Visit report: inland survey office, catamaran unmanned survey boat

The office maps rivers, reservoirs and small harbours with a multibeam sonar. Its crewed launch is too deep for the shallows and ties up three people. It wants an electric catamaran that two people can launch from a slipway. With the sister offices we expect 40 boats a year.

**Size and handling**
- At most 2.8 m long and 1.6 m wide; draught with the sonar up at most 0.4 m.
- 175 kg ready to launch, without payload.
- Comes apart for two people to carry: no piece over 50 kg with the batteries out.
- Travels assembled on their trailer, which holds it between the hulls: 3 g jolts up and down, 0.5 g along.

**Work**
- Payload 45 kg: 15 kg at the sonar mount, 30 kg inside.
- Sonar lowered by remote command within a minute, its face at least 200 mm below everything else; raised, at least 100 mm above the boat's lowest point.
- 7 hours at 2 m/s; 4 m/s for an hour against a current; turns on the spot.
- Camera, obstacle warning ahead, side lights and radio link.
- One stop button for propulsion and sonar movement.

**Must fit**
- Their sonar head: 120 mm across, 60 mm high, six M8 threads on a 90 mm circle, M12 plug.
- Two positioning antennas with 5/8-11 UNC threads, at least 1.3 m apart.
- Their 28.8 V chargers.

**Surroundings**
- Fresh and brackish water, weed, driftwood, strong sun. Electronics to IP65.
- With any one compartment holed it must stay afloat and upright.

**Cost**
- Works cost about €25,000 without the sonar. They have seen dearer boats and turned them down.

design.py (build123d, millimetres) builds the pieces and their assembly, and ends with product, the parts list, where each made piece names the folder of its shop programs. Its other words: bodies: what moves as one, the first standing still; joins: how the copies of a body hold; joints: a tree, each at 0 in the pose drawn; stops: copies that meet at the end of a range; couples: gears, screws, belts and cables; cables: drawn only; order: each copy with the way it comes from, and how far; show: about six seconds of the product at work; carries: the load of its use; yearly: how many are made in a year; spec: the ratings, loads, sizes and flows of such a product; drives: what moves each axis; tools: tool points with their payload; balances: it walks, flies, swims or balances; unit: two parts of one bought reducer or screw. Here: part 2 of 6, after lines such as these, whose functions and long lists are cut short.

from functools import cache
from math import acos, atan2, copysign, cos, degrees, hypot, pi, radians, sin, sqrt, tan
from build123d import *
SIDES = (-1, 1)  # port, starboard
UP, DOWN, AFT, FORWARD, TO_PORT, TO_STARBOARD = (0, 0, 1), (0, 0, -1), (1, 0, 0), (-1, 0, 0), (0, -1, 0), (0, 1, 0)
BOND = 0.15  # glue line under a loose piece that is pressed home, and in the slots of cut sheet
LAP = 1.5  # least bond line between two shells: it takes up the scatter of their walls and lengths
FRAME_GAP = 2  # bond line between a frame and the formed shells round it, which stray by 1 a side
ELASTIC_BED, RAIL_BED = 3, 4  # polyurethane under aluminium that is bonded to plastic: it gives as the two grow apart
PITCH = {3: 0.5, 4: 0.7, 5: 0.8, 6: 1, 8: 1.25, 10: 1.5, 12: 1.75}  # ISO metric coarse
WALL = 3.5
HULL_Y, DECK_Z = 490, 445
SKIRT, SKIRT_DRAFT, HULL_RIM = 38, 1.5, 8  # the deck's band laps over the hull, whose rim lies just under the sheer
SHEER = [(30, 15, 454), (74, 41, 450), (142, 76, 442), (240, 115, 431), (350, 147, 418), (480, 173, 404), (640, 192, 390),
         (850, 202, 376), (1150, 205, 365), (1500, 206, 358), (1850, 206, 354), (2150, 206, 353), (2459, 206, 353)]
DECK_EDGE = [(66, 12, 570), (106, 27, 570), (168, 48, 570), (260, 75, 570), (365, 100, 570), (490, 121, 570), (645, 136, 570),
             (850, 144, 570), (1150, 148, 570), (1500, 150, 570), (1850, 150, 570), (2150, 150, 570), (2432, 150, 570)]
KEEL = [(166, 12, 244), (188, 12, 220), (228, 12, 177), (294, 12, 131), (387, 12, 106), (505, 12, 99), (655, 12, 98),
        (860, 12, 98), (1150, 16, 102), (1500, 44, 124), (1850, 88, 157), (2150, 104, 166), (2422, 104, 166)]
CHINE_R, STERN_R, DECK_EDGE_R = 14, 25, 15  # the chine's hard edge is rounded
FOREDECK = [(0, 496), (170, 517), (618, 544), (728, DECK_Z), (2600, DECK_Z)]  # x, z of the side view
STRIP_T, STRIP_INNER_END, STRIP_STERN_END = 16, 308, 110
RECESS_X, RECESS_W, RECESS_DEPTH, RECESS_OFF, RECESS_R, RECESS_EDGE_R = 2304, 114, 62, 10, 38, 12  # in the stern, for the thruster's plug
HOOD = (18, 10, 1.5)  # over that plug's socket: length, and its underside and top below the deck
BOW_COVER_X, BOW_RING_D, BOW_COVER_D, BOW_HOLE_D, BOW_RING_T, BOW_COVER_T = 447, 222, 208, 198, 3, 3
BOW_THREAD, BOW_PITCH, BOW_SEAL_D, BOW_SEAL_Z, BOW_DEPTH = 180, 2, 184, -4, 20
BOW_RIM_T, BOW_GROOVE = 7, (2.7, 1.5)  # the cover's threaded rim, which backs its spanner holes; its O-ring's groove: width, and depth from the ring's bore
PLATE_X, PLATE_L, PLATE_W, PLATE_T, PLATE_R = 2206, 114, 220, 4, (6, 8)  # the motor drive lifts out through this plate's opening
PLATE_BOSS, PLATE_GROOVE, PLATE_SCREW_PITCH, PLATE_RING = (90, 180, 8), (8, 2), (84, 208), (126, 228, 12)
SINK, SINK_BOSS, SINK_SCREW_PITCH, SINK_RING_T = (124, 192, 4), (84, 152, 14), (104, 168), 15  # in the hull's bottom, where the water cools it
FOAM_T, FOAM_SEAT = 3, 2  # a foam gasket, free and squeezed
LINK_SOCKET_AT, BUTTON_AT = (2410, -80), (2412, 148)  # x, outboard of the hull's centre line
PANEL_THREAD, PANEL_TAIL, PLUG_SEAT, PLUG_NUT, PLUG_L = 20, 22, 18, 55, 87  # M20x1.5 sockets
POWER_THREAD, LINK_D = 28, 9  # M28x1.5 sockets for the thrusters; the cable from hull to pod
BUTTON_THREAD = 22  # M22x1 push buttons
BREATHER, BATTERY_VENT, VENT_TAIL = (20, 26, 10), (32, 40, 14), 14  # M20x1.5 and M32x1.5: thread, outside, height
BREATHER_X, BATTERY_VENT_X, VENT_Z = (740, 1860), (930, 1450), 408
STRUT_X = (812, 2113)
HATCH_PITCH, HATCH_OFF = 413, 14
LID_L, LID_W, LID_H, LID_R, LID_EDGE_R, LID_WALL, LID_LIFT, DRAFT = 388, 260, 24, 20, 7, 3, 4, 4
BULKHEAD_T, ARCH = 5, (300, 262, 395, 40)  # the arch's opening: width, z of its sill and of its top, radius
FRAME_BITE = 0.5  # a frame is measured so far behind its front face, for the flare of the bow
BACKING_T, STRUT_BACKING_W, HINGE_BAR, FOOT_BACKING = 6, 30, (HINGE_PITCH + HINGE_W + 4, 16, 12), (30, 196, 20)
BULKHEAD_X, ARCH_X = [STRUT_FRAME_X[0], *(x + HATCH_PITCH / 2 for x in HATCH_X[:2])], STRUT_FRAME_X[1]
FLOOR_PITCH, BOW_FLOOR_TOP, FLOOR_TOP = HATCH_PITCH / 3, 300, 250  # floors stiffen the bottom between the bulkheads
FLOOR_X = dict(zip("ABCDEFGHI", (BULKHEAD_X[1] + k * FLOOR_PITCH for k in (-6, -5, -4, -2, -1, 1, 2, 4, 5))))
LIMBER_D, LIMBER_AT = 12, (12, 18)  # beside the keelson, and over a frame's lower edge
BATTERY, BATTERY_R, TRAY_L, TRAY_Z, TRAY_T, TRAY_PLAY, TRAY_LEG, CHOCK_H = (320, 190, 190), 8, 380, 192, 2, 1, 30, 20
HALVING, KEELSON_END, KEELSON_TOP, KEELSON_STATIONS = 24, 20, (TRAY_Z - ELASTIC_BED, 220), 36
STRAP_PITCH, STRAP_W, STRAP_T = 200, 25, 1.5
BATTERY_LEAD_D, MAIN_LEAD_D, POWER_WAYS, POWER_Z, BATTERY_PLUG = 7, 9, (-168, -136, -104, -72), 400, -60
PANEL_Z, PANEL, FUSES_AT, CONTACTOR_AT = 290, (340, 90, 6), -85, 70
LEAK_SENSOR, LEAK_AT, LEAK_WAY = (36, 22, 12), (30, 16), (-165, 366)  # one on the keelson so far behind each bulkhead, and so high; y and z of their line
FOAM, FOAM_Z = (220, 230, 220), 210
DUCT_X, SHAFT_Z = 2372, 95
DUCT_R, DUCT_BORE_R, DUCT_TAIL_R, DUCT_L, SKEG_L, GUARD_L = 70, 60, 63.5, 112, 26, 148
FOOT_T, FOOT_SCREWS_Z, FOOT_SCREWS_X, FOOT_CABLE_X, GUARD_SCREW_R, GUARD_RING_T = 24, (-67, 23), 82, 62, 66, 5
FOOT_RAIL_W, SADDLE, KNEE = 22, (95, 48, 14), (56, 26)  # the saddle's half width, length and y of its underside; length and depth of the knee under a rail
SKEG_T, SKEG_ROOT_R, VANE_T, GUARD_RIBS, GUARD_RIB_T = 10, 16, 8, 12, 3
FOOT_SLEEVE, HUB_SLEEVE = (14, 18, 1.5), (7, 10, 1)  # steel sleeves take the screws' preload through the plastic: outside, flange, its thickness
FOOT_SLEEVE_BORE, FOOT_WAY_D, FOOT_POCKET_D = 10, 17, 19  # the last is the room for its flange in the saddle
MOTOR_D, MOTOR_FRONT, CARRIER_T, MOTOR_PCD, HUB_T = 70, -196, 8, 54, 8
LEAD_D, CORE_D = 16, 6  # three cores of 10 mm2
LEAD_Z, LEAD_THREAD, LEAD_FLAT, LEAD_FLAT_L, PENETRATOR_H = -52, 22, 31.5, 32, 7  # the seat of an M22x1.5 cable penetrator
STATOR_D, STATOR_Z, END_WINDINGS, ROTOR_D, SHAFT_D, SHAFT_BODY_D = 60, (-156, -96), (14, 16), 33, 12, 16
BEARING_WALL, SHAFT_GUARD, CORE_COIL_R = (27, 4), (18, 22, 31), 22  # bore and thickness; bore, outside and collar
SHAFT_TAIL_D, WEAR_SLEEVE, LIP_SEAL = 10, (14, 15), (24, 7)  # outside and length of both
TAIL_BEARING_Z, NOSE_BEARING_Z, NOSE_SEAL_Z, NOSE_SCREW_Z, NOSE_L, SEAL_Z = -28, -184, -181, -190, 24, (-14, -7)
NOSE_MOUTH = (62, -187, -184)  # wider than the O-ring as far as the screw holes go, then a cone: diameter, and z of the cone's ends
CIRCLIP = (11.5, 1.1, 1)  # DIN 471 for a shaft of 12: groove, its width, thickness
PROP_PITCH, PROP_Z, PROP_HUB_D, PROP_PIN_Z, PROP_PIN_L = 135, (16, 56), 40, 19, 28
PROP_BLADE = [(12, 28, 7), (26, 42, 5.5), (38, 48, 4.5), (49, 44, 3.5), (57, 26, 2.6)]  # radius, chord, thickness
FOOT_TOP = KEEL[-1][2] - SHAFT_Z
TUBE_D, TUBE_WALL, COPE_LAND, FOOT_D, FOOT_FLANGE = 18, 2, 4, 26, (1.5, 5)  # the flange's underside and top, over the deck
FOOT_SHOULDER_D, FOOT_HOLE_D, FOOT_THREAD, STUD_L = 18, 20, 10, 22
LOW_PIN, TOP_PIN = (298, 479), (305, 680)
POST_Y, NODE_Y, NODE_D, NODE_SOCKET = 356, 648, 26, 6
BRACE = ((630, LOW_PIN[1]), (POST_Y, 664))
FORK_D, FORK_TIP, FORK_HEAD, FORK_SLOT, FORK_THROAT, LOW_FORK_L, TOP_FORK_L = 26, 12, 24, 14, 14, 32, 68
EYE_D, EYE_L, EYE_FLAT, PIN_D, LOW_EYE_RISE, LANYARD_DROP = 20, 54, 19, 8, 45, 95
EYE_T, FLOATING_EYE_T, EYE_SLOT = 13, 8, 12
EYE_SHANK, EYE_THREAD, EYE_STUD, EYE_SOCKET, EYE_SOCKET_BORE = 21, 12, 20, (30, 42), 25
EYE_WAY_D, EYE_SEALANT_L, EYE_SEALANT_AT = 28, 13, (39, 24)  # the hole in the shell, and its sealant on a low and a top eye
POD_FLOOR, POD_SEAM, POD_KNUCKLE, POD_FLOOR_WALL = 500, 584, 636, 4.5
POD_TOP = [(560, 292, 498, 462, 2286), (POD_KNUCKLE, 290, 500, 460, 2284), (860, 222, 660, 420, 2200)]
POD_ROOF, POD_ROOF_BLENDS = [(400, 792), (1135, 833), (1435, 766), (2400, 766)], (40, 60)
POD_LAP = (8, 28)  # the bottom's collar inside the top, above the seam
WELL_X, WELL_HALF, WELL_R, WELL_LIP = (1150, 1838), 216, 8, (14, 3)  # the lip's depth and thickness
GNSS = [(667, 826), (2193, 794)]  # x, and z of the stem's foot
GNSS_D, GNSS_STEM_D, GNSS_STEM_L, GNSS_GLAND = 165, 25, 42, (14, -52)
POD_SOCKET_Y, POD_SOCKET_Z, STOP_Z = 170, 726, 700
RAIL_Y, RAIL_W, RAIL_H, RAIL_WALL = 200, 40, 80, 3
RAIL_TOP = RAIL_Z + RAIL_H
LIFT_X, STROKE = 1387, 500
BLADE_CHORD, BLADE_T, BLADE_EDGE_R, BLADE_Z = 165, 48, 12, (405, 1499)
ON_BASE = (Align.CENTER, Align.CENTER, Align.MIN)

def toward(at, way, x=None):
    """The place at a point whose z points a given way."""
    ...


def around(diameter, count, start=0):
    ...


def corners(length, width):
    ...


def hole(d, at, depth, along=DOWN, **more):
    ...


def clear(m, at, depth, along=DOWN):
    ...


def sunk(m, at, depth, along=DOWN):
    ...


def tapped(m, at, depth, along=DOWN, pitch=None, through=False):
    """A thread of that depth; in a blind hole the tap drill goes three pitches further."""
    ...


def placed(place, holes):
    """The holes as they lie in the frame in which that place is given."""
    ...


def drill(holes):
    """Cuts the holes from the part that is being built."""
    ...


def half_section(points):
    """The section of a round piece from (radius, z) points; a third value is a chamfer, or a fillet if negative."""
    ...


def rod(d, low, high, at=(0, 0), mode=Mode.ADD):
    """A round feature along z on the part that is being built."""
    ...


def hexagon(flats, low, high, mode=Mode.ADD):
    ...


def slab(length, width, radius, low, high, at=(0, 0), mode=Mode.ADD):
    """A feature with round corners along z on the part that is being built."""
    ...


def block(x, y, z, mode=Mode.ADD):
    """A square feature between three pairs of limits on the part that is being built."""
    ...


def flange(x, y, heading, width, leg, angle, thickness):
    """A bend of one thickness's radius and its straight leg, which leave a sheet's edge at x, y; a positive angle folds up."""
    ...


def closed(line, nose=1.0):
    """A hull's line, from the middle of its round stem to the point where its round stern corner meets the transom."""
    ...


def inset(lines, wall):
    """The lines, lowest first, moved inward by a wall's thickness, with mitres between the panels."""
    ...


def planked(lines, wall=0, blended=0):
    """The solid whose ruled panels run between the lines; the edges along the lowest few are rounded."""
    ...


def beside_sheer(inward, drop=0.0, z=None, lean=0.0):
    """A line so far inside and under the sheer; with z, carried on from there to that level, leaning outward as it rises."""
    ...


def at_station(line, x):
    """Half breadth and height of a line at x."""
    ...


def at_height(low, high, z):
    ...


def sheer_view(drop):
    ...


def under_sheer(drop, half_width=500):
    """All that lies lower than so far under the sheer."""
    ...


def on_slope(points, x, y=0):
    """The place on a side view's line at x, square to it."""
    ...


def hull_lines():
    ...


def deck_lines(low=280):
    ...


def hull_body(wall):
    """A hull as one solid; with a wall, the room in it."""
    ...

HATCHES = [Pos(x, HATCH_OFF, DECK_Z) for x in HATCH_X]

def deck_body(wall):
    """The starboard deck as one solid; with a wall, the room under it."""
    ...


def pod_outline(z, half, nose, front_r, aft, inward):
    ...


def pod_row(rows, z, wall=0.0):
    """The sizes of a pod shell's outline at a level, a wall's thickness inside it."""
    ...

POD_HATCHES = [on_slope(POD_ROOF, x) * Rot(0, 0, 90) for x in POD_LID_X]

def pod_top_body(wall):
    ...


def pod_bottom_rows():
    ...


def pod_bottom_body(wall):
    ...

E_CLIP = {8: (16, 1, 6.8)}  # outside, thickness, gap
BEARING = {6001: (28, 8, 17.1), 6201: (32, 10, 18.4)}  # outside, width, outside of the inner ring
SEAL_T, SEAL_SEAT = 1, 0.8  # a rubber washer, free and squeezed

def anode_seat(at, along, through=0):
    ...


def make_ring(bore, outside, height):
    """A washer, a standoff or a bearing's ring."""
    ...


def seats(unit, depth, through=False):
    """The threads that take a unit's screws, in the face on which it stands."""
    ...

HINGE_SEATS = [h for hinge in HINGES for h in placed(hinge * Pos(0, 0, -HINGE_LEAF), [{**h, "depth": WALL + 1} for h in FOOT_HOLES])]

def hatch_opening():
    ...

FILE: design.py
# ---------------------------------------------------------------- hulls (origin on the hull's centre line, +y outboard on the starboard one)
SINK_SCREWS = [sunk(4, (i * SINK_SCREW_PITCH[0] / 2, j * SINK_SCREW_PITCH[1] / 2, SINK[2]), SINK[2]) for i in SIDES for j in (-1, 0, 1)]
HULL_HOLES = [*(hole(FOOT_WAY_D, (DUCT_X + z, side * FOOT_SCREWS_X, KEEL[-1][2]), WALL + 1, UP) for z in FOOT_SCREWS_Z for side in SIDES),
              *(clear(4, (PLATE_X + h["at"][0], h["at"][1], KEEL[-1][2]), WALL + 1, UP) for h in SINK_SCREWS)]
BOW_SEAT = on_slope(FOREDECK, BOW_COVER_X)
RECESS_WALL = Location((RECESS_X - RECESS_DEPTH / 2 * tan(radians(DRAFT)), RECESS_OFF, DECK_Z - RECESS_DEPTH / 2), (0, 90 - DRAFT, 0))
PANEL_HOLE, BUTTON_HOLE, POWER_HOLE = ([hole(m + 0.5, (0, 0, 0), WALL + 1)] for m in (PANEL_THREAD, BUTTON_THREAD, POWER_THREAD))


def on_inboard_side(x, side=1):
    """The place of a vent on a deck, square to it."""
    def point(x, z):
        breadth, _ = at_height(at_station(closed(SHEER), x), at_station(closed(DECK_EDGE), x), z)
        return Vector(x, -side * breadth, z)

    aft, up = point(x + 1, VENT_Z) - point(x - 1, VENT_Z), point(x, VENT_Z + 1) - point(x, VENT_Z)
    return toward(point(x, VENT_Z), aft.cross(up) * side, aft)


STRUT_FEET = (POST_Y - HULL_Y, NODE_Y - HULL_Y)
PLATE_SCREWS = [sunk(4, (*at, PLATE_T), PLATE_T) for at in corners(*PLATE_SCREW_PITCH)]
DECK_HOLES = [
    *(clear(4, (PLATE_X + x, y, DECK_Z), WALL + 1) for x, y in corners(*PLATE_SCREW_PITCH)),
    *(h for hatch in HATCHES for h in placed(hatch, HINGE_SEATS)),
    *(hole(FOOT_HOLE_D, (x, y, DECK_Z), WALL + 1) for x in STRUT_X for y in STRUT_FEET),
    *(h for (m, *_), stations in ((BREATHER, BREATHER_X), (BATTERY_VENT, BATTERY_VENT_X)) for x in stations
      for h in placed(on_inboard_side(x), [hole(m + 0.5, (0, 0, 0), WALL + 1)])),
    *placed(Pos(*LINK_SOCKET_AT, DECK_Z), PANEL_HOLE),
    *placed(RECESS_WALL, POWER_HOLE),
    *placed(Pos(*BUTTON_AT, DECK_Z), BUTTON_HOLE),
]
PLATE_OPENING, SINK_OPENING = ((boss[0] + 2, boss[1] + 2, PLATE_R[1] + 1) for boss in (PLATE_BOSS, SINK_BOSS))


@cache
def make_hull():
    outside, below, room = hull_body(0), under_sheer(HULL_RIM), hull_body(WALL)
    with BuildPart() as hull:
        add(outside)
        add(below, mode=Mode.INTERSECT)
        add(room, mode=Mode.SUBTRACT)
        slab(*SINK_OPENING, KEEL[-1][2] - 1, KEEL[-1][2] + 2 * WALL, (PLATE_X, 0), Mode.SUBTRACT)
        drill(HULL_HOLES)
    return hull.part


@cache
def make_hull_seam():
    """The adhesive that fills the lap of the deck over the hull."""
    slope = tan(radians(SKIRT_DRAFT))
    skirt = planked([beside_sheer(WALL + BOND - drop * slope, drop) for drop in (SKIRT - 1, HULL_RIM)])
    hull = planked([beside_sheer(WALL + LAP - BOND - HULL_RIM * slope, HULL_RIM, z, SKIRT_DRAFT) for z in (280, 470)])
    with BuildPart() as seam:
        add(skirt)
        add(hull, mode=Mode.SUBTRACT)
    return seam.part


@cache
def make_starboard_deck():
    outside, below, room, opening = deck_body(0), under_sheer(SKIRT), deck_body(WALL), hatch_opening()
    with BuildPart() as deck:
        add(outside)
        add(below, mode=Mode.SUBTRACT)
        add(room, mode=Mode.SUBTRACT)
        with Locations(HATCHES):
            add(opening, mode=Mode.SUBTRACT)
        rod(BOW_HOLE_D, DECK_Z + 60, DECK_Z + 110, (BOW_COVER_X, 0), Mode.SUBTRACT)
        slab(*PLATE_OPENING, DECK_Z - 2 * WALL, DECK_Z + 1, (PLATE_X, 0), Mode.SUBTRACT)
        drill(DECK_HOLES)
    return deck.part


def make_port_deck():
    other = make_starboard_deck()
    with BuildPart() as deck:
        add(other)
        mirror(about=Plane.XZ, mode=Mode.REPLACE)
    return deck.part


@cache
def make_starboard_strip():
    section = [(2, SKIRT + 1), (STRIP_T, SKIRT - 9), (STRIP_T, 8), (2, 0)]  # how far out, how far under the sheer
    outside = planked([beside_sheer(-out, drop) for out, drop in section])
    skirt = planked([beside_sheer(-BOND, 0, z, -SKIRT_DRAFT) for z in (280, 470)])
    with BuildPart() as strip:
        add(outside)
        add(skirt, mode=Mode.SUBTRACT)
        block((STRIP_INNER_END, 2600), (-300, STRIP_STERN_END), (250, 500), Mode.SUBTRACT)
    return strip.part


def make_port_strip():
    other = make_starboard_strip()
    with BuildPart() as strip:
        add(other)
        mirror(about=Plane.XZ, mode=Mode.REPLACE)
    return strip.part


@cache
def make_socket_hood():
    """It fills the front of a stern recess over the thruster's socket, and sheds the deck's water past it."""
    length, low, high = HOOD
    with BuildPart() as hood:
        block((RECESS_X - length, RECESS_X + length), (RECESS_OFF - RECESS_W / 2, RECESS_OFF + RECESS_W / 2), (DECK_Z - low, DECK_Z - high))
        add(deck_body(-2 * BOND), mode=Mode.SUBTRACT)
    return hood.part


@cache
def make_bow_ring():
    spigot, seal, thread = BOW_HOLE_D / 2 - 1.5, BOW_SEAL_D / 2, BOW_THREAD / 2
    with BuildPart() as part:
        revolve(half_section([(seal, 0, 1), (BOW_RING_D / 2, 0, 1), (BOW_RING_D / 2, -BOW_RING_T), (spigot, -BOW_RING_T), (spigot, -BOW_DEPTH, 1),
                              (thread, -BOW_DEPTH), (thread, -10), (seal, -8)]))
    return part.part


SPANNER_HOLES = [hole(5, (*at, BOW_COVER_T), BOW_COVER_T) for at in around(BOW_THREAD - 4, 2)]  # blind, for a face spanner


@cache
def make_bow_cover():
    seal, thread, groove = BOW_SEAL_D / 2 - 0.1, BOW_THREAD / 2, BOW_SEAL_D / 2 - BOW_GROOVE[1]
    low, high = (BOW_SEAL_Z + side * BOW_GROOVE[0] / 2 for side in SIDES)
    with BuildPart() as cover:
        revolve(half_section([(0, BOW_COVER_T), (BOW_COVER_D / 2, BOW_COVER_T, 0.8), (BOW_COVER_D / 2, 0), (seal, 0),
                              (seal, high), (groove, high), (groove, low), (seal, low), (seal, -7),
                              (thread - 1.5, -7), (thread - 1.5, -11), (thread, -11), (thread, -BOW_DEPTH, 1),
                              (thread - BOW_RIM_T, -BOW_DEPTH), (thread - BOW_RIM_T, 0), (0, 0)]))
        drill(SPANNER_HOLES)
    return cover.part


@cache
def inner_lines(gap):
    """The lines of a hull's inside and of a deck's, so far off their walls."""
    return inset(hull_lines(), WALL + gap), inset(deck_lines(), WALL + gap)


def keel_z(x, gap=FRAME_GAP):
    return at_station(inner_lines(gap)[0][0], x)[1]


def hull_section(x, gap):
    """Half of a hull's inside at a frame's thickness about x. It steps out over the hull's rim to the deck."""
    x = min(x, SHEER[-2][0] - BULKHEAD_T)  # from there aft the lines run straight
    fore, aft = x - BULKHEAD_T / 2 + FRAME_BITE, x + BULKHEAD_T / 2
    keel, chine, skirt, beyond = (at_station(line, fore) for line in inner_lines(gap)[0])
    keel = keel[0], max(keel[1], keel_z(aft, gap))
    hem, sheer, edge = (at_station(line, fore) for line in inner_lines(gap)[1])
    rim = sheer_view(HULL_RIM).intersect(Plane.YZ.offset(fore)).vertices()[0].Y + gap
    return [keel, chine, skirt, at_height(skirt, beyond, rim), at_height(hem, sheer, rim), sheer, at_height(sheer, edge, DECK_Z - WALL - gap)]


def frame_outline(half, rounds):
    """A section from its half, with radii at the corners of those numbers."""
    with BuildSketch() as outline:
        Polygon(*half, *((-b, z) for b, z in half[::-1]), align=None)
        for k, radius in rounds.items():
            fillet([outline.vertices().sort_by_distance((side * half[k][0], half[k][1]))[0] for side in SIDES], radius)
    return outline.sketch


def frame_section(x, top=None, gap=FRAME_GAP):
    """A frame's outline, so far off the shells. A floor ends at its top; the others go on to the deck."""
    half, bilge = hull_section(x, gap), CHINE_R - WALL + 1 - gap
    if not top:
        return frame_outline(half, {0: bilge, 1: bilge, -1: DECK_EDGE_R - WALL + 0.5 - gap})
    keel, chine, skirt, *_ = half
    half = [keel, chine, at_height(chine, skirt, top)]
    if x < BULKHEAD_X[0]:  # toward the bow the bottom twists, and bellies out between keel and chine
        half.insert(1, at_station([(low + high) / 2 for low, high in zip(*inner_lines(gap)[0][:2])], x - BULKHEAD_T / 2 + FRAME_BITE))
    return frame_outline(half, {0: bilge, -2: bilge})


# The frames on the keelson: x, and a floor's top
FRAMES = dict(sorted({**dict.fromkeys((*BULKHEAD_X, ARCH_X)), **{x: BOW_FLOOR_TOP if x < BULKHEAD_X[0] else FLOOR_TOP for x in FLOOR_X.values()}}.items()))
HALVING_W = BULKHEAD_T + 2 * BOND
GLAND_HOLES = [tapped(16, (way, POWER_Z, BULKHEAD_T / 2), BULKHEAD_T, pitch=1.5, through=True) for way in POWER_WAYS]
LEAK_HOLE = [tapped(12, (*LEAK_WAY, BULKHEAD_T / 2), BULKHEAD_T, pitch=1.5, through=True)]
MID_BULKHEAD_HOLES, AFT_BULKHEAD_HOLES = GLAND_HOLES[:2] + LEAK_HOLE, GLAND_HOLES + LEAK_HOLE


def notch(width, low, high, middle=0):
    """A square cut through the flat piece that is being built."""
    block((middle - width / 2, middle + width / 2), (low, high), (-BULKHEAD_T, BULKHEAD_T), Mode.SUBTRACT)


def limbers(*places):
    """The holes that let bilge water through the flat piece that is being built."""
    for at in places:
        rod(LIMBER_D, -BULKHEAD_T, BULKHEAD_T, at, Mode.SUBTRACT)


def frame(x, watertight=False):
    """A frame as it lies flat, y up."""
    outline, keel = frame_section(x, FRAMES[x]), keel_z(x)
    with BuildPart() as plate:
        extrude(outline, amount=BULKHEAD_T / 2, both=True)
        notch(HALVING_W, 0, keel + HALVING + BOND)
        if not watertight:
            limbers(*((side * LIMBER_AT[0], keel + LIMBER_AT[1]) for side in SIDES))
    return plate.part


def bulkhead(x, holes=()):
    """Adhesive fills its halving, and seals it round the keelson."""
    blank = frame(x, watertight=True)
    with BuildPart() as plate:
        add(blank)
        if holes:
            drill(holes)
    return plate.part


@cache
def make_fore_bulkhead():
    return bulkhead(BULKHEAD_X[0])


@cache
def make_mid_bulkhead():
    return bulkhead(BULKHEAD_X[1], MID_BULKHEAD_HOLES)


@cache
def make_aft_bulkhead():
    return bulkhead(BULKHEAD_X[2], AFT_BULKHEAD_HOLES)


@cache
def make_strut_arch():
    """A closed ring that leads the aft strut's load into the hull, as the fore bulkhead does the front one's."""
    plate, (width, sill, top, radius) = frame(ARCH_X), ARCH
    with BuildPart() as arch:
        add(plate)
        slab(width, top - sill, radius, -BULKHEAD_T, BULKHEAD_T, (0, (sill + top) / 2), Mode.SUBTRACT)
    return arch.part


TRAY_W = BATTERY[1] + 2 * (TRAY_PLAY + TRAY_T)


@cache
def make_floor(letter):
    """Those under the buoyancy block and the battery trays carry them."""
    x = FLOOR_X[letter]
    blank = frame(x)
    with BuildPart() as plate:
        add(blank)
        if BULKHEAD_X[0] - FOAM[0] < x < BULKHEAD_X[0]:
            notch(FOAM[1] + 2 * BOND, FOAM_Z - BOND, DECK_Z)
        if BULKHEAD_X[0] < x < BULKHEAD_X[2]:
            notch(TRAY_W + 2 * ELASTIC_BED, KEELSON_TOP[0], DECK_Z, HATCH_OFF)
    return plate.part


KEELSON_X = (min(FRAMES) - KEELSON_END, max(FRAMES) + KEELSON_END)


def keel_line(gap):
    front, back = KEELSON_X
    return [(x, keel_z(x, gap)) for x in (front + (back - front) * k / KEELSON_STATIONS for k in range(KEELSON_STATIONS + 1))]


@cache
def make_keelson():
    """As it lies flat, y up. It carries the trays, and rises aft with the keel."""
    (front, back), (low, high), stations = KEELSON_X, KEELSON_TOP, list(FRAMES)
    with BuildPart() as keelson:
        with BuildSketch():
            Polygon(*keel_line(FRAME_GAP), (back, high), (FLOOR_X["H"] - KEELSON_END, high), (BULKHEAD_X[2] + KEELSON_END, low), (front, low), align=None)
        extrude(amount=BULKHEAD_T / 2, both=True)
        for x in stations:
            notch(HALVING_W, keel_z(x) + HALVING, DECK_Z, x)
        limbers(*((x, keel_z(x) + LIMBER_AT[1]) for x in ((a + b) / 2 for a, b in zip(stations, stations[1:]))))
    return keelson.part


def bead(room, plate):
    """The adhesive that fills a flat outline round a frame."""
    with BuildPart() as adhesive:
        extrude(room - plate, amount=BULKHEAD_T / 2, both=True)
    return adhesive.part


ALONG_KEEL = toward((0, 0, 0), TO_PORT, AFT)


@cache
def make_frame_adhesive():
    """It beds keelson and frames in the hull; the beads on the bulkheads and the arch are laid just before the deck comes down on them."""
    beads = [toward((x, 0, 0), AFT, TO_STARBOARD) * bead(frame_section(x, top, BOND), frame_section(x, top)) for x, top in FRAMES.items()]
    keelson = ALONG_KEEL * make_keelson()
    with BuildPart() as adhesive:
        with BuildSketch(Plane.XZ):
            Polygon(*keel_line(BOND), *keel_line(FRAME_GAP)[::-1], align=None)
        extrude(amount=BULKHEAD_T / 2, both=True)
        add(beads)
        add(keelson, mode=Mode.SUBTRACT)
    return adhesive.part


FOOT_BACKING_Z = KEEL[-1][2] + WALL + BOND


def thruster_floor_section(gap):
    outline = frame_section(DUCT_X, FLOOR_TOP, gap)
    with BuildSketch() as section:
        add(outline)
        Rectangle(FOOT_BACKING[1] + 2 * gap, 2 * (FOOT_BACKING_Z + FOOT_BACKING[2] + gap), mode=Mode.SUBTRACT)
    return section.sketch


@cache
def make_thruster_floor():
    """It stands over a backing bar, and leads the thrust into the hull's sides."""
    outline = thruster_floor_section(FRAME_GAP)
    with BuildPart() as plate:
        extrude(outline, amount=BULKHEAD_T / 2, both=True)
        limbers((0, FOOT_BACKING_Z + FOOT_BACKING[2] + LIMBER_AT[1]))
    return plate.part


@cache
def make_thruster_floor_adhesive():
    return bead(thruster_floor_section(BOND), thruster_floor_section(FRAME_GAP))


@cache
def make_buoyancy_block():
    with BuildPart() as foam:
        Box(*FOAM, align=(Align.MAX, Align.CENTER, Align.MIN))
    return foam.part


TRAY_FLOOR = (TRAY_L - 4 * TRAY_T, BATTERY[1] + 2 * TRAY_PLAY - 2 * TRAY_T)
TRAY_FLANGES = [*((side * TRAY_FLOOR[0] / 2, 0, 90 - 90 * side, TRAY_FLOOR[1] - 8) for side in SIDES),
                *((0, side * TRAY_FLOOR[1] / 2, 90 * side, TRAY_FLOOR[0] - 8) for side in SIDES)]
CHOCK = ((TRAY_L - BATTERY[0]) / 2 - 2 * TRAY_T, 150)


@cache
def make_battery_tray():
    flanges = [flange(*edge, TRAY_LEG, 90, TRAY_T) for edge in TRAY_FLANGES]
    with BuildPart() as tray:
        Box(*TRAY_FLOOR, TRAY_T, align=ON_BASE)
        add(flanges)
    return tray.part


@cache
def make_tray_bed():
    """The adhesive between a tray and its two floors, and on the keelson between them. The tray's ends are free."""
    half, beam = BULKHEAD_T / 2, TRAY_W / 2
    with BuildPart() as bed:
        block((-FLOOR_PITCH / 2, FLOOR_PITCH / 2), (-HATCH_OFF - half, half - HATCH_OFF), (-ELASTIC_BED, 0))
        for x in (side * FLOOR_PITCH / 2 for side in SIDES):
            block((x - half, x + half), (-beam - ELASTIC_BED, beam + ELASTIC_BED), (-ELASTIC_BED, TRAY_LEG))
        block((-TRAY_L, TRAY_L), (-beam, beam), (0, TRAY_LEG), Mode.SUBTRACT)
    return bed.part


@cache
def make_chock():
    with BuildPart() as chock:
        slab(*CHOCK, 5, 0, CHOCK_H)
    return chock.part


@cache
def make_battery():
    length, width, height = BATTERY
    with BuildPart() as battery:
        Box(length, width, height, align=ON_BASE)
        fillet(battery.edges(), BATTERY_R)
        slab(140, 22, 6, height, height + 32, (0, 25))  # carrying handle
        block((-55, 55), (0, 50), (height, height + 22), Mode.SUBTRACT)
        slab(44, 40, 6, height, height + 32, (0, BATTERY_PLUG + 20))  # its plug
    return battery.part


@cache
def make_strap():
    half, height = BATTERY[1] / 2, BATTERY[2] + TRAY_T
    with BuildSketch(Plane.YZ) as held:
        tray = half + TRAY_PLAY + TRAY_T
        side = [(tray, 0), (tray, TRAY_LEG + 3 * TRAY_T), (half, height - 30), (half, height)]
        Polygon(*side, *((-y, z) for y, z in side[::-1]), align=None)
        fillet(held.vertices().group_by(Axis.Y)[0], 2 * TRAY_T)
        fillet(held.vertices().group_by(Axis.Y)[-1], BATTERY_R)
    loop = offset(held.sketch, STRAP_T)
    with BuildPart() as strap:
        extrude(loop, amount=STRAP_W / 2, both=True)
        extrude(held.sketch, amount=STRAP_W / 2, both=True, mode=Mode.SUBTRACT)
        slab(STRAP_W + 8, 40, 3, height + STRAP_T, height + 10, (0, 30))  # cam buckle
    return strap.part


PANEL_UNITS = {"fuses": Pos(FUSES_AT, 0, PANEL[2]), "contactor": Pos(CONTACTOR_AT, 0, PANEL[2])}
PANEL_HOLES = [h for unit, place in PANEL_UNITS.items() for h in placed(place, seats(unit, PANEL[2], True))]


@cache
def make_switch_panel():
    with BuildPart() as panel:
        slab(*PANEL[:2], 8, 0, PANEL[2])
        drill(PANEL_HOLES)
    return panel.part


@cache
def make_panel_bed():
    with BuildPart() as bed:
        slab(PANEL[0] - 10, PANEL[1] - 10, 8, -ELASTIC_BED, 0)
    return bed.part


@cache
def make_leak_sensor():
    with BuildPart() as sensor:
        slab(*LEAK_SENSOR[:2], 3, 0, LEAK_SENSOR[2])
    return sensor.part


DRIVE_SEAT = Location((0, 0, -SINK_BOSS[2]), (180, 0, 90))
SINK_HOLES, SINK_ANODE = placed(DRIVE_SEAT, seats("drive", 6.5)), [anode_seat((0, 0, SINK[2]), DOWN)]
SINK_RING_HOLES = [tapped(4, (*h["at"][:2], SINK_RING_T), 9.5) for h in SINK_SCREWS]  # blind, as they lie under water
PLATE_RING_HOLES = [tapped(4, (*at, PLATE_RING[2]), 7) for at in corners(*PLATE_SCREW_PITCH)]


@cache
def make_heat_sink():
    """Its flange lies outside the hull, bedded in polyurethane; the motor drive stands on its boss."""
    with BuildPart() as sink:
        slab(*SINK[:2], PLATE_R[0], 0, SINK[2])
        chamfer(sink.edges().group_by(Axis.Z)[-1], 2)
        slab(*SINK_BOSS[:2], PLATE_R[1], -SINK_BOSS[2], 0)
        drill(SINK_HOLES + SINK_SCREWS + SINK_ANODE)
    return sink.part


def backing_ring(size, opening, holes):
    with BuildPart() as backing:
        slab(*size[:2], 10, 0, size[2])
        slab(*opening, 0, size[2], mode=Mode.SUBTRACT)
        drill(holes)
    return backing.part


@cache
def make_sink_backing():
    return backing_ring((*SINK[:2], SINK_RING_T), SINK_OPENING, SINK_RING_HOLES)


def round_boss(outward):
    """Length, width and corner radius so far outside the deck plate's boss."""
    return PLATE_BOSS[0] + 2 * outward, PLATE_BOSS[1] + 2 * outward, PLATE_R[1] + outward


@cache
def make_deck_plate():
    with BuildPart() as plate:
        slab(PLATE_L, PLATE_W, PLATE_R[0], 0, PLATE_T)
        chamfer(plate.edges().group_by(Axis.Z)[-1], 1)
        slab(*round_boss(PLATE_GROOVE[0]), 0, PLATE_GROOVE[1], mode=Mode.SUBTRACT)
        slab(*round_boss(0), -PLATE_BOSS[2], PLATE_GROOVE[1])
        drill(PLATE_SCREWS)
    return plate.part


@cache
def make_plate_gasket():
    with BuildPart() as gasket:
        slab(*round_boss(PLATE_GROOVE[0] - 0.5), 0, FOAM_T)
        slab(*round_boss(1), 0, FOAM_T, mode=Mode.SUBTRACT)
    return gasket.part


@cache
def make_plate_backing():
    return backing_ring(PLATE_RING, PLATE_OPENING, PLATE_RING_HOLES)


@cache
def make_strut_backing():
    with BuildPart() as bar:
        slab(STRUT_BACKING_W, STRUT_FEET[1] - STRUT_FEET[0] + 22, 4, 0, BACKING_T, (0, sum(STRUT_FEET) / 2))
        drill([clear(FOOT_THREAD, (0, y, BACKING_T), BACKING_T) for y in STRUT_FEET])
    return bar.part


FOOT_BACKING_HOLES = [tapped(8, (0, side * FOOT_SCREWS_X, 0), 13, UP) for side in SIDES]  # blind, as they lie under water


@cache
def make_thruster_backing():
    with BuildPart() as bar:
        Box(*FOOT_BACKING, align=ON_BASE)
        drill(FOOT_BACKING_HOLES)
    return bar.part


# ---------------------------------------------------------------- thrusters
DUCT_FOOT_HOLES = [hole(FOOT_SLEEVE[0], (side * FOOT_SCREWS_X, FOOT_TOP - FOOT_T, z), FOOT_T, (0, 1, 0)) for z in FOOT_SCREWS_Z for side in SIDES]
HUB_HOLES = [hole(HUB_SLEEVE[0] + 0.2, (*at, HUB_T), HUB_T) for at in around(MOTOR_PCD, 4, 45)]

GUARD_HOLES = [hole(3.9, (*at, -GUARD_RING_T), GUARD_RING_T, UP) for at in around(2 * GUARD_SCREW_R, 4, 90)[1:]]  # none at +y, where the lead leaves
GUARD_SEATS = [hole(2.8, (*at, 0), 14, UP) for at in around(2 * GUARD_SCREW_R, 4, 45)]  # a duct takes the guard turned to either side
CARRIER_HOLES = [clear(4, (*at, 0), CARRIER_T) for at in around(MOTOR_PCD, 4)]
NOSE_WAYS = [Vector(*at, 0) for at in around(2, 3, 30)]
NOSE_SCREWS = [sunk(4, way * MOTOR_D / 2 + (0, 0, NOSE_SCREW_Z), 7, -way) for way in NOSE_WAYS]
NOSE_HOLES = [*(tapped(4, way * (NOSE_MOUTH[0] / 2) + (0, 0, NOSE_SCREW_Z), 9.5, -way) for way in NOSE_WAYS), anode_seat((0, 0, MOTOR_FRONT - NOSE_L), UP)]
HOUSING_HOLES = [*(tapped(4, (*at, -CARRIER_T), 11) for at in around(MOTOR_PCD, 4)), *NOSE_SCREWS, tapped(LEAD_THREAD, (0, LEAD_FLAT, LEAD_Z), 10, TO_PORT, 1.5, True)]
TAIL_D, TAIL_W, _ = BEARING[6201]
CLIP_Z = TAIL_BEARING_Z + TAIL_W
WALL_Z = TAIL_BEARING_Z - BEARING_WALL[1]
PIN_HOLE = [hole(3.8, (SHAFT_TAIL_D / 2, 0, PROP_PIN_Z), SHAFT_TAIL_D + 1, (-1, 0, 0), ream=4)]
SHAFT_END = PROP_Z[1] + 14


@cache
def make_duct():
    with BuildPart() as duct:
        with BuildSketch(Plane.XZ):
            with BuildLine():
                back = ThreePointArc((DUCT_R, 0), (DUCT_R - 1.6, DUCT_L / 2), (DUCT_TAIL_R, DUCT_L))
                Polyline(back @ 1, (DUCT_BORE_R + 1, DUCT_L), (DUCT_BORE_R, DUCT_L - 40), (DUCT_BORE_R, 8), (DUCT_BORE_R + 2, 0), back @ 0)
            make_face()
        revolve()
        (half, aft, low), seat, channel = SADDLE, FOOT_TOP - FOOT_T, LEAD_D / 2 + 1
        with BuildSketch() as saddle:  # its cheeks run down to the ring's widest part, and carry a blow on the skeg to the rails
            cheek = [(DUCT_R - 4, -low), (DUCT_R + 2, low), (half, low), (half, FOOT_TOP)]
            Polygon(*cheek, *((-x, y) for x, y in cheek[::-1]), align=None)
            fillet([saddle.vertices().sort_by_distance((side * half, low))[0] for side in SIDES], 3)
            Circle(DUCT_BORE_R + 4, mode=Mode.SUBTRACT)
            with Locations([(side * FOOT_CABLE_X, FOOT_CABLE_X + channel) for side in SIDES]):  # the lead passes between foot and hull
                SlotCenterToCenter(2 * channel, 2 * channel, rotation=90, mode=Mode.SUBTRACT)
            Rectangle(2 * (FOOT_CABLE_X - channel - VANE_T), 2 * FOOT_TOP, mode=Mode.SUBTRACT)  # between the cheeks the ring is bare
        extrude(amount=aft)
        with BuildSketch(Plane.XZ.offset(-FOOT_TOP)):  # its two rails
            with Locations([(side * FOOT_SCREWS_X, sum(FOOT_SCREWS_Z) / 2) for side in SIDES]):
                SlotCenterToCenter(FOOT_SCREWS_Z[1] - FOOT_SCREWS_Z[0], FOOT_RAIL_W, rotation=90)
        extrude(amount=FOOT_T)
        with BuildSketch(*(Plane.YZ.offset(side * FOOT_SCREWS_X) for side in SIDES)):  # and their knees
            Polygon((seat, -KNEE[0]), (seat, 0), (seat - KNEE[1], 0), align=None)
        extrude(amount=FOOT_RAIL_W / 2, both=True)
        with BuildSketch(Plane.XZ.offset(-seat)):  # room for the aft sleeves' flanges, with a pointed roof that prints without support
            with Locations([(side * FOOT_SCREWS_X, FOOT_SCREWS_Z[1]) for side in SIDES]):
                Circle(FOOT_POCKET_D / 2)
                Rectangle(FOOT_POCKET_D / 2, FOOT_POCKET_D / 2, rotation=-135, align=Align.MIN)
        extrude(amount=seat - low, mode=Mode.SUBTRACT)
        with BuildSketch(Plane.YZ) as skeg:  # its trailing edge runs out into the ring
            root, heel = 2 - DUCT_R, SKEG_L + 14
            Polygon((-SHAFT_Z, 8), (root + 1, 0), (root + 3, 0), (root + 3, heel + SKEG_ROOT_R), (root, heel + SKEG_ROOT_R), (root, heel), (-SHAFT_Z, SKEG_L + 8), align=None)
            fillet(skeg.vertices().sort_by_distance((root, heel))[0], SKEG_ROOT_R)
        extrude(amount=SKEG_T / 2, both=True)
        with BuildSketch(Plane.XY):  # vanes
            with PolarLocations((DUCT_BORE_R + MOTOR_D / 2) / 2, 4):
                Rectangle(DUCT_BORE_R - MOTOR_D / 2 + 6, VANE_T)
        extrude(amount=PROP_Z[0] - 2)
        revolve(half_section([(WEAR_SLEEVE[0] / 2 + 1, 0), (MOTOR_D / 2, 0), (MOTOR_D / 2 - 1, HUB_T), (WEAR_SLEEVE[0] / 2 + 1, HUB_T)]))
        drill(DUCT_FOOT_HOLES + HUB_HOLES + GUARD_SEATS)
    return duct.part


@cache
def make_weed_guard():
    """Its aft ring is open between the two ribs at +y, so that it slides on over the motor's finished lead."""
    collar, bar, pitch = MOTOR_D / 2 + 0.4, 4, 360 / GUARD_RIBS
    radius = lambda z: DUCT_R - bar + (collar - DUCT_R + bar) * (z + GUARD_RING_T) / (GUARD_RING_T + 8 - GUARD_L)
    with BuildPart() as rib:
        extrude(half_section([(DUCT_R - bar, -GUARD_RING_T), (DUCT_R, -GUARD_RING_T), (collar + bar, 8 - GUARD_L), (collar, 8 - GUARD_L)]), amount=GUARD_RIB_T / 2, both=True)
    with BuildPart() as guard:
        revolve(half_section([(DUCT_BORE_R + 2, 0), (DUCT_R, 0), (DUCT_R, -GUARD_RING_T), (DUCT_BORE_R + 2, -GUARD_RING_T)]))
        block((-LEAD_D / 2 - 4, LEAD_D / 2 + 4), (0, DUCT_R), (-GUARD_RING_T, 0), Mode.SUBTRACT)
        revolve(half_section([(collar, 8 - GUARD_L), (collar + bar, 8 - GUARD_L), (collar + bar, -GUARD_L, 2), (collar, -GUARD_L)]))
        for z in (-76, -110):
            revolve(half_section([(radius(z), z), (radius(z) + bar, z), (radius(z - 3) + bar, z - 3), (radius(z - 3), z - 3)]))
        with PolarLocations(0, GUARD_RIBS, 90 + pitch / 2):
            add(rib.part)
        drill(GUARD_HOLES)
    return guard.part


def propeller(hand):
    middle = sum(PROP_Z) / 2
    with BuildPart() as blade:
        for r, chord, thickness in PROP_BLADE:
            with BuildSketch(Plane.YZ.offset(r)):
                with Locations((0, middle)):
                    Ellipse(chord / 2, thickness / 2, rotation=hand * degrees(atan2(PROP_PITCH, 2 * pi * r)))
        loft()
    with BuildPart() as prop:
        revolve(half_section([(0, PROP_Z[0]), (PROP_HUB_D / 2, PROP_Z[0], 1), (PROP_HUB_D / 2 - 1, PROP_Z[1] - 8), (PROP_HUB_D / 2 - 7, PROP_Z[1]), (0, PROP_Z[1])]))
        with PolarLocations(0, 3):
            add(blade.part)
        rod(SHAFT_TAIL_D + 0.3, PROP_Z[0], PROP_Z[1] - 2.5, mode=Mode.SUBTRACT)
        rod(8.4, *PROP_Z, mode=Mode.SUBTRACT)
        block((-PROP_PIN_L / 2 - 0.5, PROP_PIN_L / 2 + 0.5), (-2.15, 2.15), (PROP_Z[0], PROP_PIN_Z + 2), Mode.SUBTRACT)
    return prop.part


def make_port_propeller():
    return propeller(-1)


def make_starboard_propeller():
    return propeller(1)


@cache
def make_motor_housing():
    r, bore, seat, way = MOTOR_D / 2, STATOR_D / 2, TAIL_D / 2, BEARING_WALL[0] / 2
    with BuildPart() as housing:
        mouth, *cone = NOSE_MOUTH
        revolve(half_section([(mouth / 2, MOTOR_FRONT, 0.5), (r, MOTOR_FRONT, 0.5), (r, -CARRIER_T, 0.5), (seat, -CARRIER_T, 1), (seat, TAIL_BEARING_Z), (way, TAIL_BEARING_Z),
                              (way, WALL_Z), (bore - 3, WALL_Z), (bore - 3, STATOR_Z[1]), (bore, STATOR_Z[1]), (bore, cone[1]), (mouth / 2, cone[0])]))
        block((-r, r), (LEAD_FLAT, r), (LEAD_Z - LEAD_FLAT_L / 2, LEAD_Z + LEAD_FLAT_L / 2), Mode.SUBTRACT)
        drill(HOUSING_HOLES)
    return housing.part


@cache
def make_shaft_guard():
    bore, outside, collar = (d / 2 for d in SHAFT_GUARD)
    spigot, front, back = BEARING_WALL[0] / 2 - 0.1, STATOR_Z[1] + 4, TAIL_BEARING_Z - 0.5
    with BuildPart() as tube:
        revolve(half_section([(bore, front), (outside, front, 0.5), (outside, WALL_Z - 2, -2), (collar, WALL_Z - 2), (collar, WALL_Z), (spigot, WALL_Z), (spigot, back, 0.5), (bore, back)]))
    return tube.part


@cache
def make_penetrator():
    with BuildPart() as part:
        rod(LEAD_THREAD, -4.5, SEAL_SEAT)
        rod(30, SEAL_SEAT, 2.5)
        hexagon(24, 2.5, PENETRATOR_H)
        rod(LEAD_D + 0.2, -4.5, PENETRATOR_H, mode=Mode.SUBTRACT)
    return part.part


@cache
def make_nose_cap():
    spigot, root, seat, face = STATOR_D / 2 - 0.03, STATOR_D / 2 - 1.55, BEARING[6001][0] / 2, NOSE_BEARING_Z + BEARING[6001][1]
    with BuildPart() as cap:
        collar, step = NOSE_MOUTH[0] / 2 - 0.1, NOSE_MOUTH[1]
        revolve(half_section([(0, MOTOR_FRONT - NOSE_L), (MOTOR_D / 2, MOTOR_FRONT - NOSE_L, 2 - NOSE_L), (MOTOR_D / 2, MOTOR_FRONT), (collar, MOTOR_FRONT),
                              (collar, step), (spigot, step + 1),
                              (spigot, NOSE_SEAL_Z - 1.4), (root, NOSE_SEAL_Z - 1.4), (root, NOSE_SEAL_Z + 1.4), (spigot, NOSE_SEAL_Z + 1.4), (spigot, face, 0.8),
                              (seat, face, 0.5), (seat, NOSE_BEARING_Z - 0.5), (seat - 2.5, NOSE_BEARING_Z - 0.5), (seat - 2.5, NOSE_BEARING_Z - 3), (0, NOSE_BEARING_Z - 3)]))
        drill(NOSE_HOLES)
    return cap.part


CARRIER_SEAL_Z = CLIP_Z + 5


@cache
def make_seal_carrier():
    spigot, root, seat, way = TAIL_D / 2 - 0.03, TAIL_D / 2 - 1.55, LIP_SEAL[0] / 2, WEAR_SLEEVE[0] / 2 + 2
    with BuildPart() as carrier:
        revolve(half_section([(seat, 0, 0.5), (MOTOR_D / 2, 0, 0.5), (MOTOR_D / 2, -CARRIER_T, 0.5), (spigot, -CARRIER_T),
                              (spigot, CARRIER_SEAL_Z + 1.4), (root, CARRIER_SEAL_Z + 1.4), (root, CARRIER_SEAL_Z - 1.4), (spigot, CARRIER_SEAL_Z - 1.4), (spigot, CLIP_Z, 0.5),
                              (11.5, CLIP_Z), (11.5, CLIP_Z + 2), (way, CLIP_Z + 2), (way, SEAL_Z[0]), (seat, SEAL_Z[0])]))
        drill(CARRIER_HOLES)
    return carrier.part


@cache
def make_lip_seal():
    """The room between the two seals is packed with grease."""
    track, r, width = WEAR_SLEEVE[0] / 2, LIP_SEAL[0] / 2, LIP_SEAL[1]
    with BuildPart() as seal:
        revolve(half_section([(track - 0.2, 2), (track + 2, 0), (r, 0), (r, width), (r - 1.2, width), (r - 1.2, 2), (track + 2, 2), (track + 1.5, 5.5), (track - 0.2, 4.5)]))
    return seal.part


@cache
def make_wear_sleeve():
    bore, r, length = SHAFT_TAIL_D / 2 + 0.02, WEAR_SLEEVE[0] / 2, WEAR_SLEEVE[1]
    with BuildPart() as sleeve:
        revolve(half_section([(bore, -length, 0.3), (r, -length), (r, 0, 1), (bore, 0)]))
    return sleeve.part


@cache
def make_motor_shaft():
    r, body, tail, shoulder = SHAFT_D / 2, SHAFT_BODY_D / 2, SHAFT_TAIL_D / 2, NOSE_BEARING_Z + BEARING[6001][1]
    with BuildPart() as shaft:
        revolve(half_section([(0, NOSE_BEARING_Z), (r, NOSE_BEARING_Z, 0.5), (r, shoulder), (body, shoulder, 0.5), (body, TAIL_BEARING_Z, 0.5), (r, TAIL_BEARING_Z),
                              (r, CLIP_Z), (CIRCLIP[0] / 2, CLIP_Z), (CIRCLIP[0] / 2, CLIP_Z + CIRCLIP[1]), (r, CLIP_Z + CIRCLIP[1]),
                              (r, -WEAR_SLEEVE[1], 0.4), (tail, -WEAR_SLEEVE[1]), (tail, PROP_Z[1] - 3, 0.5),
                              (3.1, PROP_Z[1] - 3), (3.1, PROP_Z[1]), (4, PROP_Z[1]), (4, SHAFT_END, 0.8), (0, SHAFT_END)]))
        drill(PIN_HOLE)
    return shaft.part


@cache
def make_stator():
    (front, back), (ahead, behind), r, bore = STATOR_Z, END_WINDINGS, STATOR_D / 2 - 0.02, ROTOR_D / 2 + 0.5
    with BuildPart() as stator:
        revolve(half_section([(bore + 1, front - ahead), (r - 4, front - ahead, -3), (r - 4, front), (r, front), (r, back), (r - 4, back), (r - 4, back + behind, -3),
                              (bore + 1, back + behind), (bore + 1, back), (bore, back), (bore, front), (bore + 1, front)]))
    return stator.part


@cache
def make_rotor():
    return make_ring(SHAFT_BODY_D + 0.04, ROTOR_D, STATOR_Z[1] - STATOR_Z[0])


@cache
def make_e_clip(groove):
    outside, thickness, gap = E_CLIP[groove]
    with BuildPart() as clip:
        add(make_ring(groove, outside, thickness))
        block((0, outside), (-gap / 2, gap / 2), (0, thickness), Mode.SUBTRACT)
    return clip.part


@cache
def make_circlip():
    groove, _, thickness = CIRCLIP
    eyes = [(groove / 2 + 1.4, side * 2.2) for side in SIDES]
    with BuildPart() as clip:
        with BuildSketch():
            with Locations((-0.4, 0)):
                Circle(groove / 2 + 1.4)
            with Locations(eyes):
                Circle(1.7)
                Circle(0.85, mode=Mode.SUBTRACT)
            Circle(groove / 2, mode=Mode.SUBTRACT)
            with Locations((groove / 2, 0)):
                Rectangle(groove, 1.2, mode=Mode.SUBTRACT)
        extrude(amount=thickness)
    return clip.part


@cache
def make_drive_pin():
    with BuildPart() as pin:
        revolve(half_section([(0, 0), (2, 0, 0.4), (2, PROP_PIN_L, 0.4), (0, PROP_PIN_L)]))
    return pin.part


# ---------------------------------------------------------------- struts
# Tubes and forks lie along z; the tubes that they meet cross them in their yz plane, and pins pass along x.
BRACE_L = hypot(BRACE[1][0] - BRACE[0][0], BRACE[1][1] - BRACE[0][1])
BRACE_RISE = degrees(atan2(BRACE[1][1] - BRACE[0][1], BRACE[0][0] - BRACE[1][0]))
POST_L, BASE_TUBE_L, FOOT_H = TOP_PIN[1] - LOW_PIN[1], NODE_Y - NODE_SOCKET - LOW_PIN[0] - LOW_FORK_L, LOW_PIN[1] - DECK_Z
VENT = [hole(3, (0, TUBE_D / 2, POST_Y - LOW_PIN[0] - LOW_FORK_L), TUBE_WALL + 1, (0, -1, 0))]
PIN_EYE = [hole(PIN_D + 0.2, (FORK_D / 2, 0, 0), FORK_D + 1, FORWARD)]
NODE_BORE = TUBE_D + 0.25
NODE_HOLE = [hole(NODE_BORE, (0, -NODE_D / 2, FOOT_H), NODE_D / 2 - NODE_SOCKET, (0, 1, 0))]


def cope(z, turn):
    """The notch for a tube whose axis crosses at z, turned about x."""
    axis = Vector(UP).rotate(Axis.X, turn)
    return hole(TUBE_D, Vector(0, 0, z) - axis * 2 * TUBE_D, 4 * TUBE_D, axis)


POST_COPES, FOOT_COPE = [cope(0, 90), cope(POST_L, 90)], [cope(FOOT_H, 90)]
BRACE_COPES = [cope(0, -BRACE_RISE), cope(BRACE_L, 270 - BRACE_RISE)]


def strut_tube(low, high, holes):
    with BuildPart() as tube:
        rod(TUBE_D, low, high)
        rod(TUBE_D - 2 * TUBE_WALL, low, high, mode=Mode.SUBTRACT)
        drill(holes)
    return tube.part


@cache
def make_base_tube():
    return strut_tube(0, BASE_TUBE_L, VENT)


@cache
def make_post():
    return strut_tube(COPE_LAND, POST_L - COPE_LAND, POST_COPES)


@cache
def make_brace():
    return strut_tube(COPE_LAND, BRACE_L - COPE_LAND, BRACE_COPES)


def stud(length, m=8):
    """The section of a stud with its relief, from its tip up to a shoulder at z = 0."""
    root, relief = round(m / 2 - 0.72 * PITCH[m], 1), round(2.4 * PITCH[m])
    return [(0, -length), (m / 2, -length, m / 10), (m / 2, -relief), (root, -relief), (root, 0)]


FOOT_SEAT = -WALL - BOND


def foot_section(top):
    (low, high), shoulder = FOOT_FLANGE, FOOT_SHOULDER_D / 2
    return half_section([*((r, FOOT_SEAT + z, *size) for r, z, *size in stud(STUD_L, FOOT_THREAD)), (shoulder, FOOT_SEAT, 0.3), (shoulder, low),
                         (FOOT_D / 2, low), (FOOT_D / 2, high, 1), (TUBE_D / 2, high), (TUBE_D / 2, top), (0, top)])


@cache
def make_foot_sealant():
    shoulder, way = FOOT_SHOULDER_D / 2 + 0.05, FOOT_HOLE_D / 2 - 0.05
    with BuildPart() as sealant:
        revolve(half_section([(shoulder, -WALL), (way, -WALL), (way, 0), (FOOT_D / 2, 0), (FOOT_D / 2, FOOT_FLANGE[0]), (shoulder, FOOT_FLANGE[0])]))
    return sealant.part


@cache
def make_inner_foot():
    with BuildPart() as foot:
        revolve(foot_section(FOOT_H - COPE_LAND))
        drill(FOOT_COPE)
    return foot.part


@cache
def make_outer_foot():
    with BuildPart() as foot:
        revolve(foot_section(FOOT_H))
        with Locations((0, 0, FOOT_H)):
            Sphere(NODE_D / 2)
        drill(NODE_HOLE)
        with Locations(toward((0, -NODE_SOCKET, FOOT_H), TO_STARBOARD)):  # the drill's point
            Cone(NODE_BORE / 2, 0, 0.3 * NODE_BORE, align=ON_BASE, mode=Mode.SUBTRACT)
    return foot.part


FORK_SPIGOT, PIN_GRIP = TUBE_D / 2 - TUBE_WALL - 0.15, FORK_D - 3
FORK_BODY = [(0, -FORK_TIP), (FORK_D / 2, -FORK_TIP, 2), (FORK_D / 2, FORK_HEAD - 4), (TUBE_D / 2, FORK_HEAD)]
LOW_FORK = [*FORK_BODY, (TUBE_D / 2, LOW_FORK_L), (FORK_SPIGOT, LOW_FORK_L), (FORK_SPIGOT, LOW_FORK_L + 12, 1), (0, LOW_FORK_L + 12)]
TOP_FORK = [*FORK_BODY, (TUBE_D / 2, TOP_FORK_L, -4), (0, TOP_FORK_L)]
EYE_END = EYE_L + EYE_SHANK
EYE_R = EYE_D / 2 - 0.025  # a slip fit in the socket
EYE = [(0, -EYE_D / 2), (EYE_R, -EYE_D / 2, -6), (EYE_R, EYE_END, 1), *((r, EYE_END - z, *size) for r, z, *size in stud(EYE_STUD, EYE_THREAD)[::-1])]
EYE_SOCKET_HOLES = [hole(EYE_D - 0.25, (0, 0, 0), EYE_SOCKET_BORE, UP, ream=EYE_D, countersink=EYE_D + 2),
                    tapped(EYE_THREAD, (0, 0, EYE_SOCKET[1]), EYE_SOCKET[1] - EYE_SOCKET_BORE, through=True)]


def fork(section):
    with BuildPart() as part:
        revolve(half_section(section))
        block((-FORK_SLOT / 2, FORK_SLOT / 2), (-FORK_D, FORK_D), (-FORK_TIP, FORK_THROAT), Mode.SUBTRACT)
        for side in SIDES:  # flats for the pin's head and nut
            block((side * PIN_GRIP / 2, side * FORK_D), (-FORK_D, FORK_D), (-FORK_TIP, FORK_THROAT), Mode.SUBTRACT)
        drill(PIN_EYE)
    return part.part


@cache
def make_low_fork():
    return fork(LOW_FORK)


@cache
def make_top_fork():
    return fork(TOP_FORK)


def pod_eye(thickness, slot=0):
    with BuildPart() as eye:
        revolve(half_section(EYE))
        for side in SIDES:
            block((side * thickness / 2, side * EYE_D), (-EYE_D, EYE_D), (-EYE_D, EYE_FLAT), Mode.SUBTRACT)
        if slot:
            with BuildSketch(Plane.YZ):
                SlotOverall(slot, PIN_EYE[0]["d"])
            extrude(amount=EYE_D, both=True, mode=Mode.SUBTRACT)
        else:
            drill(PIN_EYE)
    return eye.part


@cache
def make_pod_eye():
    return pod_eye(EYE_T)


@cache
def make_aft_eye():
    return pod_eye(FLOATING_EYE_T)


@cache
def make_top_eye():
    return pod_eye(FLOATING_EYE_T, EYE_SLOT)


@cache
def make_eye_socket():
    with BuildPart() as socket:
        rod(EYE_SOCKET[0], 0, EYE_SOCKET[1])
        drill(EYE_SOCKET_HOLES)
        with Locations((0, 0, EYE_SOCKET_BORE)):  # the drill's point
            Cone(EYE_SOCKET_HOLES[0]["d"] / 2, 0, 0.3 * EYE_SOCKET_HOLES[0]["d"], align=ON_BASE, mode=Mode.SUBTRACT)
    return socket.part


PIN_HEAD, PIN_TIP = (14, 5, 12), -12 - PIN_GRIP  # across, height, flats
PIN_SHANK, PIN_RELIEF = PIN_GRIP + 0.2, 2  # the shank stands proud of the fork: the nut (4 N m) seats the washer on it and leaves the cheeks free
PIN = [(0, PIN_HEAD[1]), (PIN_HEAD[0] / 2, PIN_HEAD[1], 1), (PIN_HEAD[0] / 2, 0), (PIN_D / 2, 0), (PIN_D / 2, -PIN_SHANK, 0.3), (2.3, -PIN_SHANK),
       (2.3, -PIN_SHANK - PIN_RELIEF), (3, -PIN_SHANK - PIN_RELIEF), (3, PIN_TIP, 0.6), (0, PIN_TIP)]


@cache
def make_strut_pin():
    across, height, flats = PIN_HEAD
    with BuildPart() as pin:
        revolve(half_section(PIN))
        for side in SIDES:
            block((side * flats / 2, side * across), (-across, across), (0, height), Mode.SUBTRACT)
    return pin.part


# ---------------------------------------------------------------- pod (in the boat's own frame)
def on_aft_face(y, z):
    lean = degrees(atan2(POD_TOP[1][4] - POD_TOP[2][4], POD_TOP[2][0] - POD_TOP[1][0]))
    return Location((pod_row(POD_TOP, z)[4], y, z), (0, 90 - lean, 0))


def eye_place(x, side, pin, rise):
    return toward((x, side * pin[0], pin[1]), (0, -side * cos(radians(rise)), sin(radians(rise))), AFT)


LOW_EYES = [eye_place(x, side, LOW_PIN, LOW_EYE_RISE) for side in SIDES for x in STRUT_X]
TOP_EYES = [eye_place(x, side, TOP_PIN, 0) for side in SIDES for x in STRUT_X]
EYE_WAY = [hole(EYE_WAY_D, (0, 0, 18), EYE_L - 18, UP)]
POD_SOCKETS = [on_aft_face(side * POD_SOCKET_Y, POD_SOCKET_Z) for side in SIDES]
STOP_SEAT = on_aft_face(0, STOP_Z)
GNSS_SEATS = [Pos(x, 0, z) for x, z in GNSS]
GNSS_GLANDS = [on_slope(POD_ROOF, x + GNSS_GLAND[0], GNSS_GLAND[1]) for x, _ in GNSS]
POD_TOP_HOLES = [
    *placed(POD_HATCHES[0], HINGE_SEATS),
    *(h for seat in GNSS_SEATS for h in placed(seat, [clear(8, (0, 0, 0), WALL + 1)])),
    *(h for seat in GNSS_GLANDS for h in placed(seat, [hole(12.3, (0, 0, 0), WALL + 1)])),
    *(h for seat in POD_SOCKETS for h in placed(seat, PANEL_HOLE)),
    *placed(STOP_SEAT, BUTTON_HOLE),
    *(h for eye in TOP_EYES for h in placed(eye, EYE_WAY)),
]
DRAINS = [hole(8, (WELL_X[1] - 10, side * (RAIL_Y + RAIL_W / 2 + 12), POD_FLOOR), POD_FLOOR_WALL + 1, UP) for side in SIDES]  # outboard of the rails
POD_BOTTOM_HOLES = [h for eye in LOW_EYES for h in placed(eye, EYE_WAY)] + DRAINS
POD_OPENINGS = [Location(hatch.position, (0, 0, 90)) for hatch in POD_HATCHES]
WELL = (WELL_X[1] - WELL_X[0], 2 * WELL_HALF, WELL_R)
BLADE_SLOT = (BLADE_CHORD + 20, BLADE_T + 16, 24)


def make_pod_top():
    outside, room, opening = pod_top_body(0), pod_top_body(WALL), hatch_opening()
    with BuildPart() as top:
        add(outside)
        split(bisect_by=Plane.XY.offset(POD_SEAM))
        add(room, mode=Mode.SUBTRACT)
        with Locations(POD_OPENINGS):
            add(opening, mode=Mode.SUBTRACT)
        slab(*WELL, POD_KNUCKLE, POD_TOP[-1][0], (sum(WELL_X) / 2, 0), Mode.SUBTRACT)
        drill(POD_TOP_HOLES)
    return top.part


def make_pod_bottom():
    outside, room = pod_bottom_body(0), pod_bottom_body(POD_FLOOR_WALL)
    with BuildPart() as bottom:
        add(outside)
        split(bisect_by=Plane.XY.offset(POD_SEAM + POD_LAP[1]), keep=Keep.BOTTOM)
        add(room, mode=Mode.SUBTRACT)
        slab(*BLADE_SLOT, POD_FLOOR - 1, RAIL_TOP, (LIFT_X, 0), Mode.SUBTRACT)
        drill(POD_BOTTOM_HOLES)
    return bottom.part


def make_pod_seam():
    """The adhesive that fills the lap of the top over the bottom's collar."""
    levels = [POD_SEAM + z for z in POD_LAP]
    top = [pod_outline(*pod_row(POD_TOP, z, WALL + BOND)) for z in levels]
    collar = [pod_outline(*pod_row(pod_bottom_rows(), z, -BOND)) for z in levels]
    with BuildPart() as seam:
        loft(top, ruled=True)
        loft(collar, ruled=True, mode=Mode.SUBTRACT)
    return seam.part
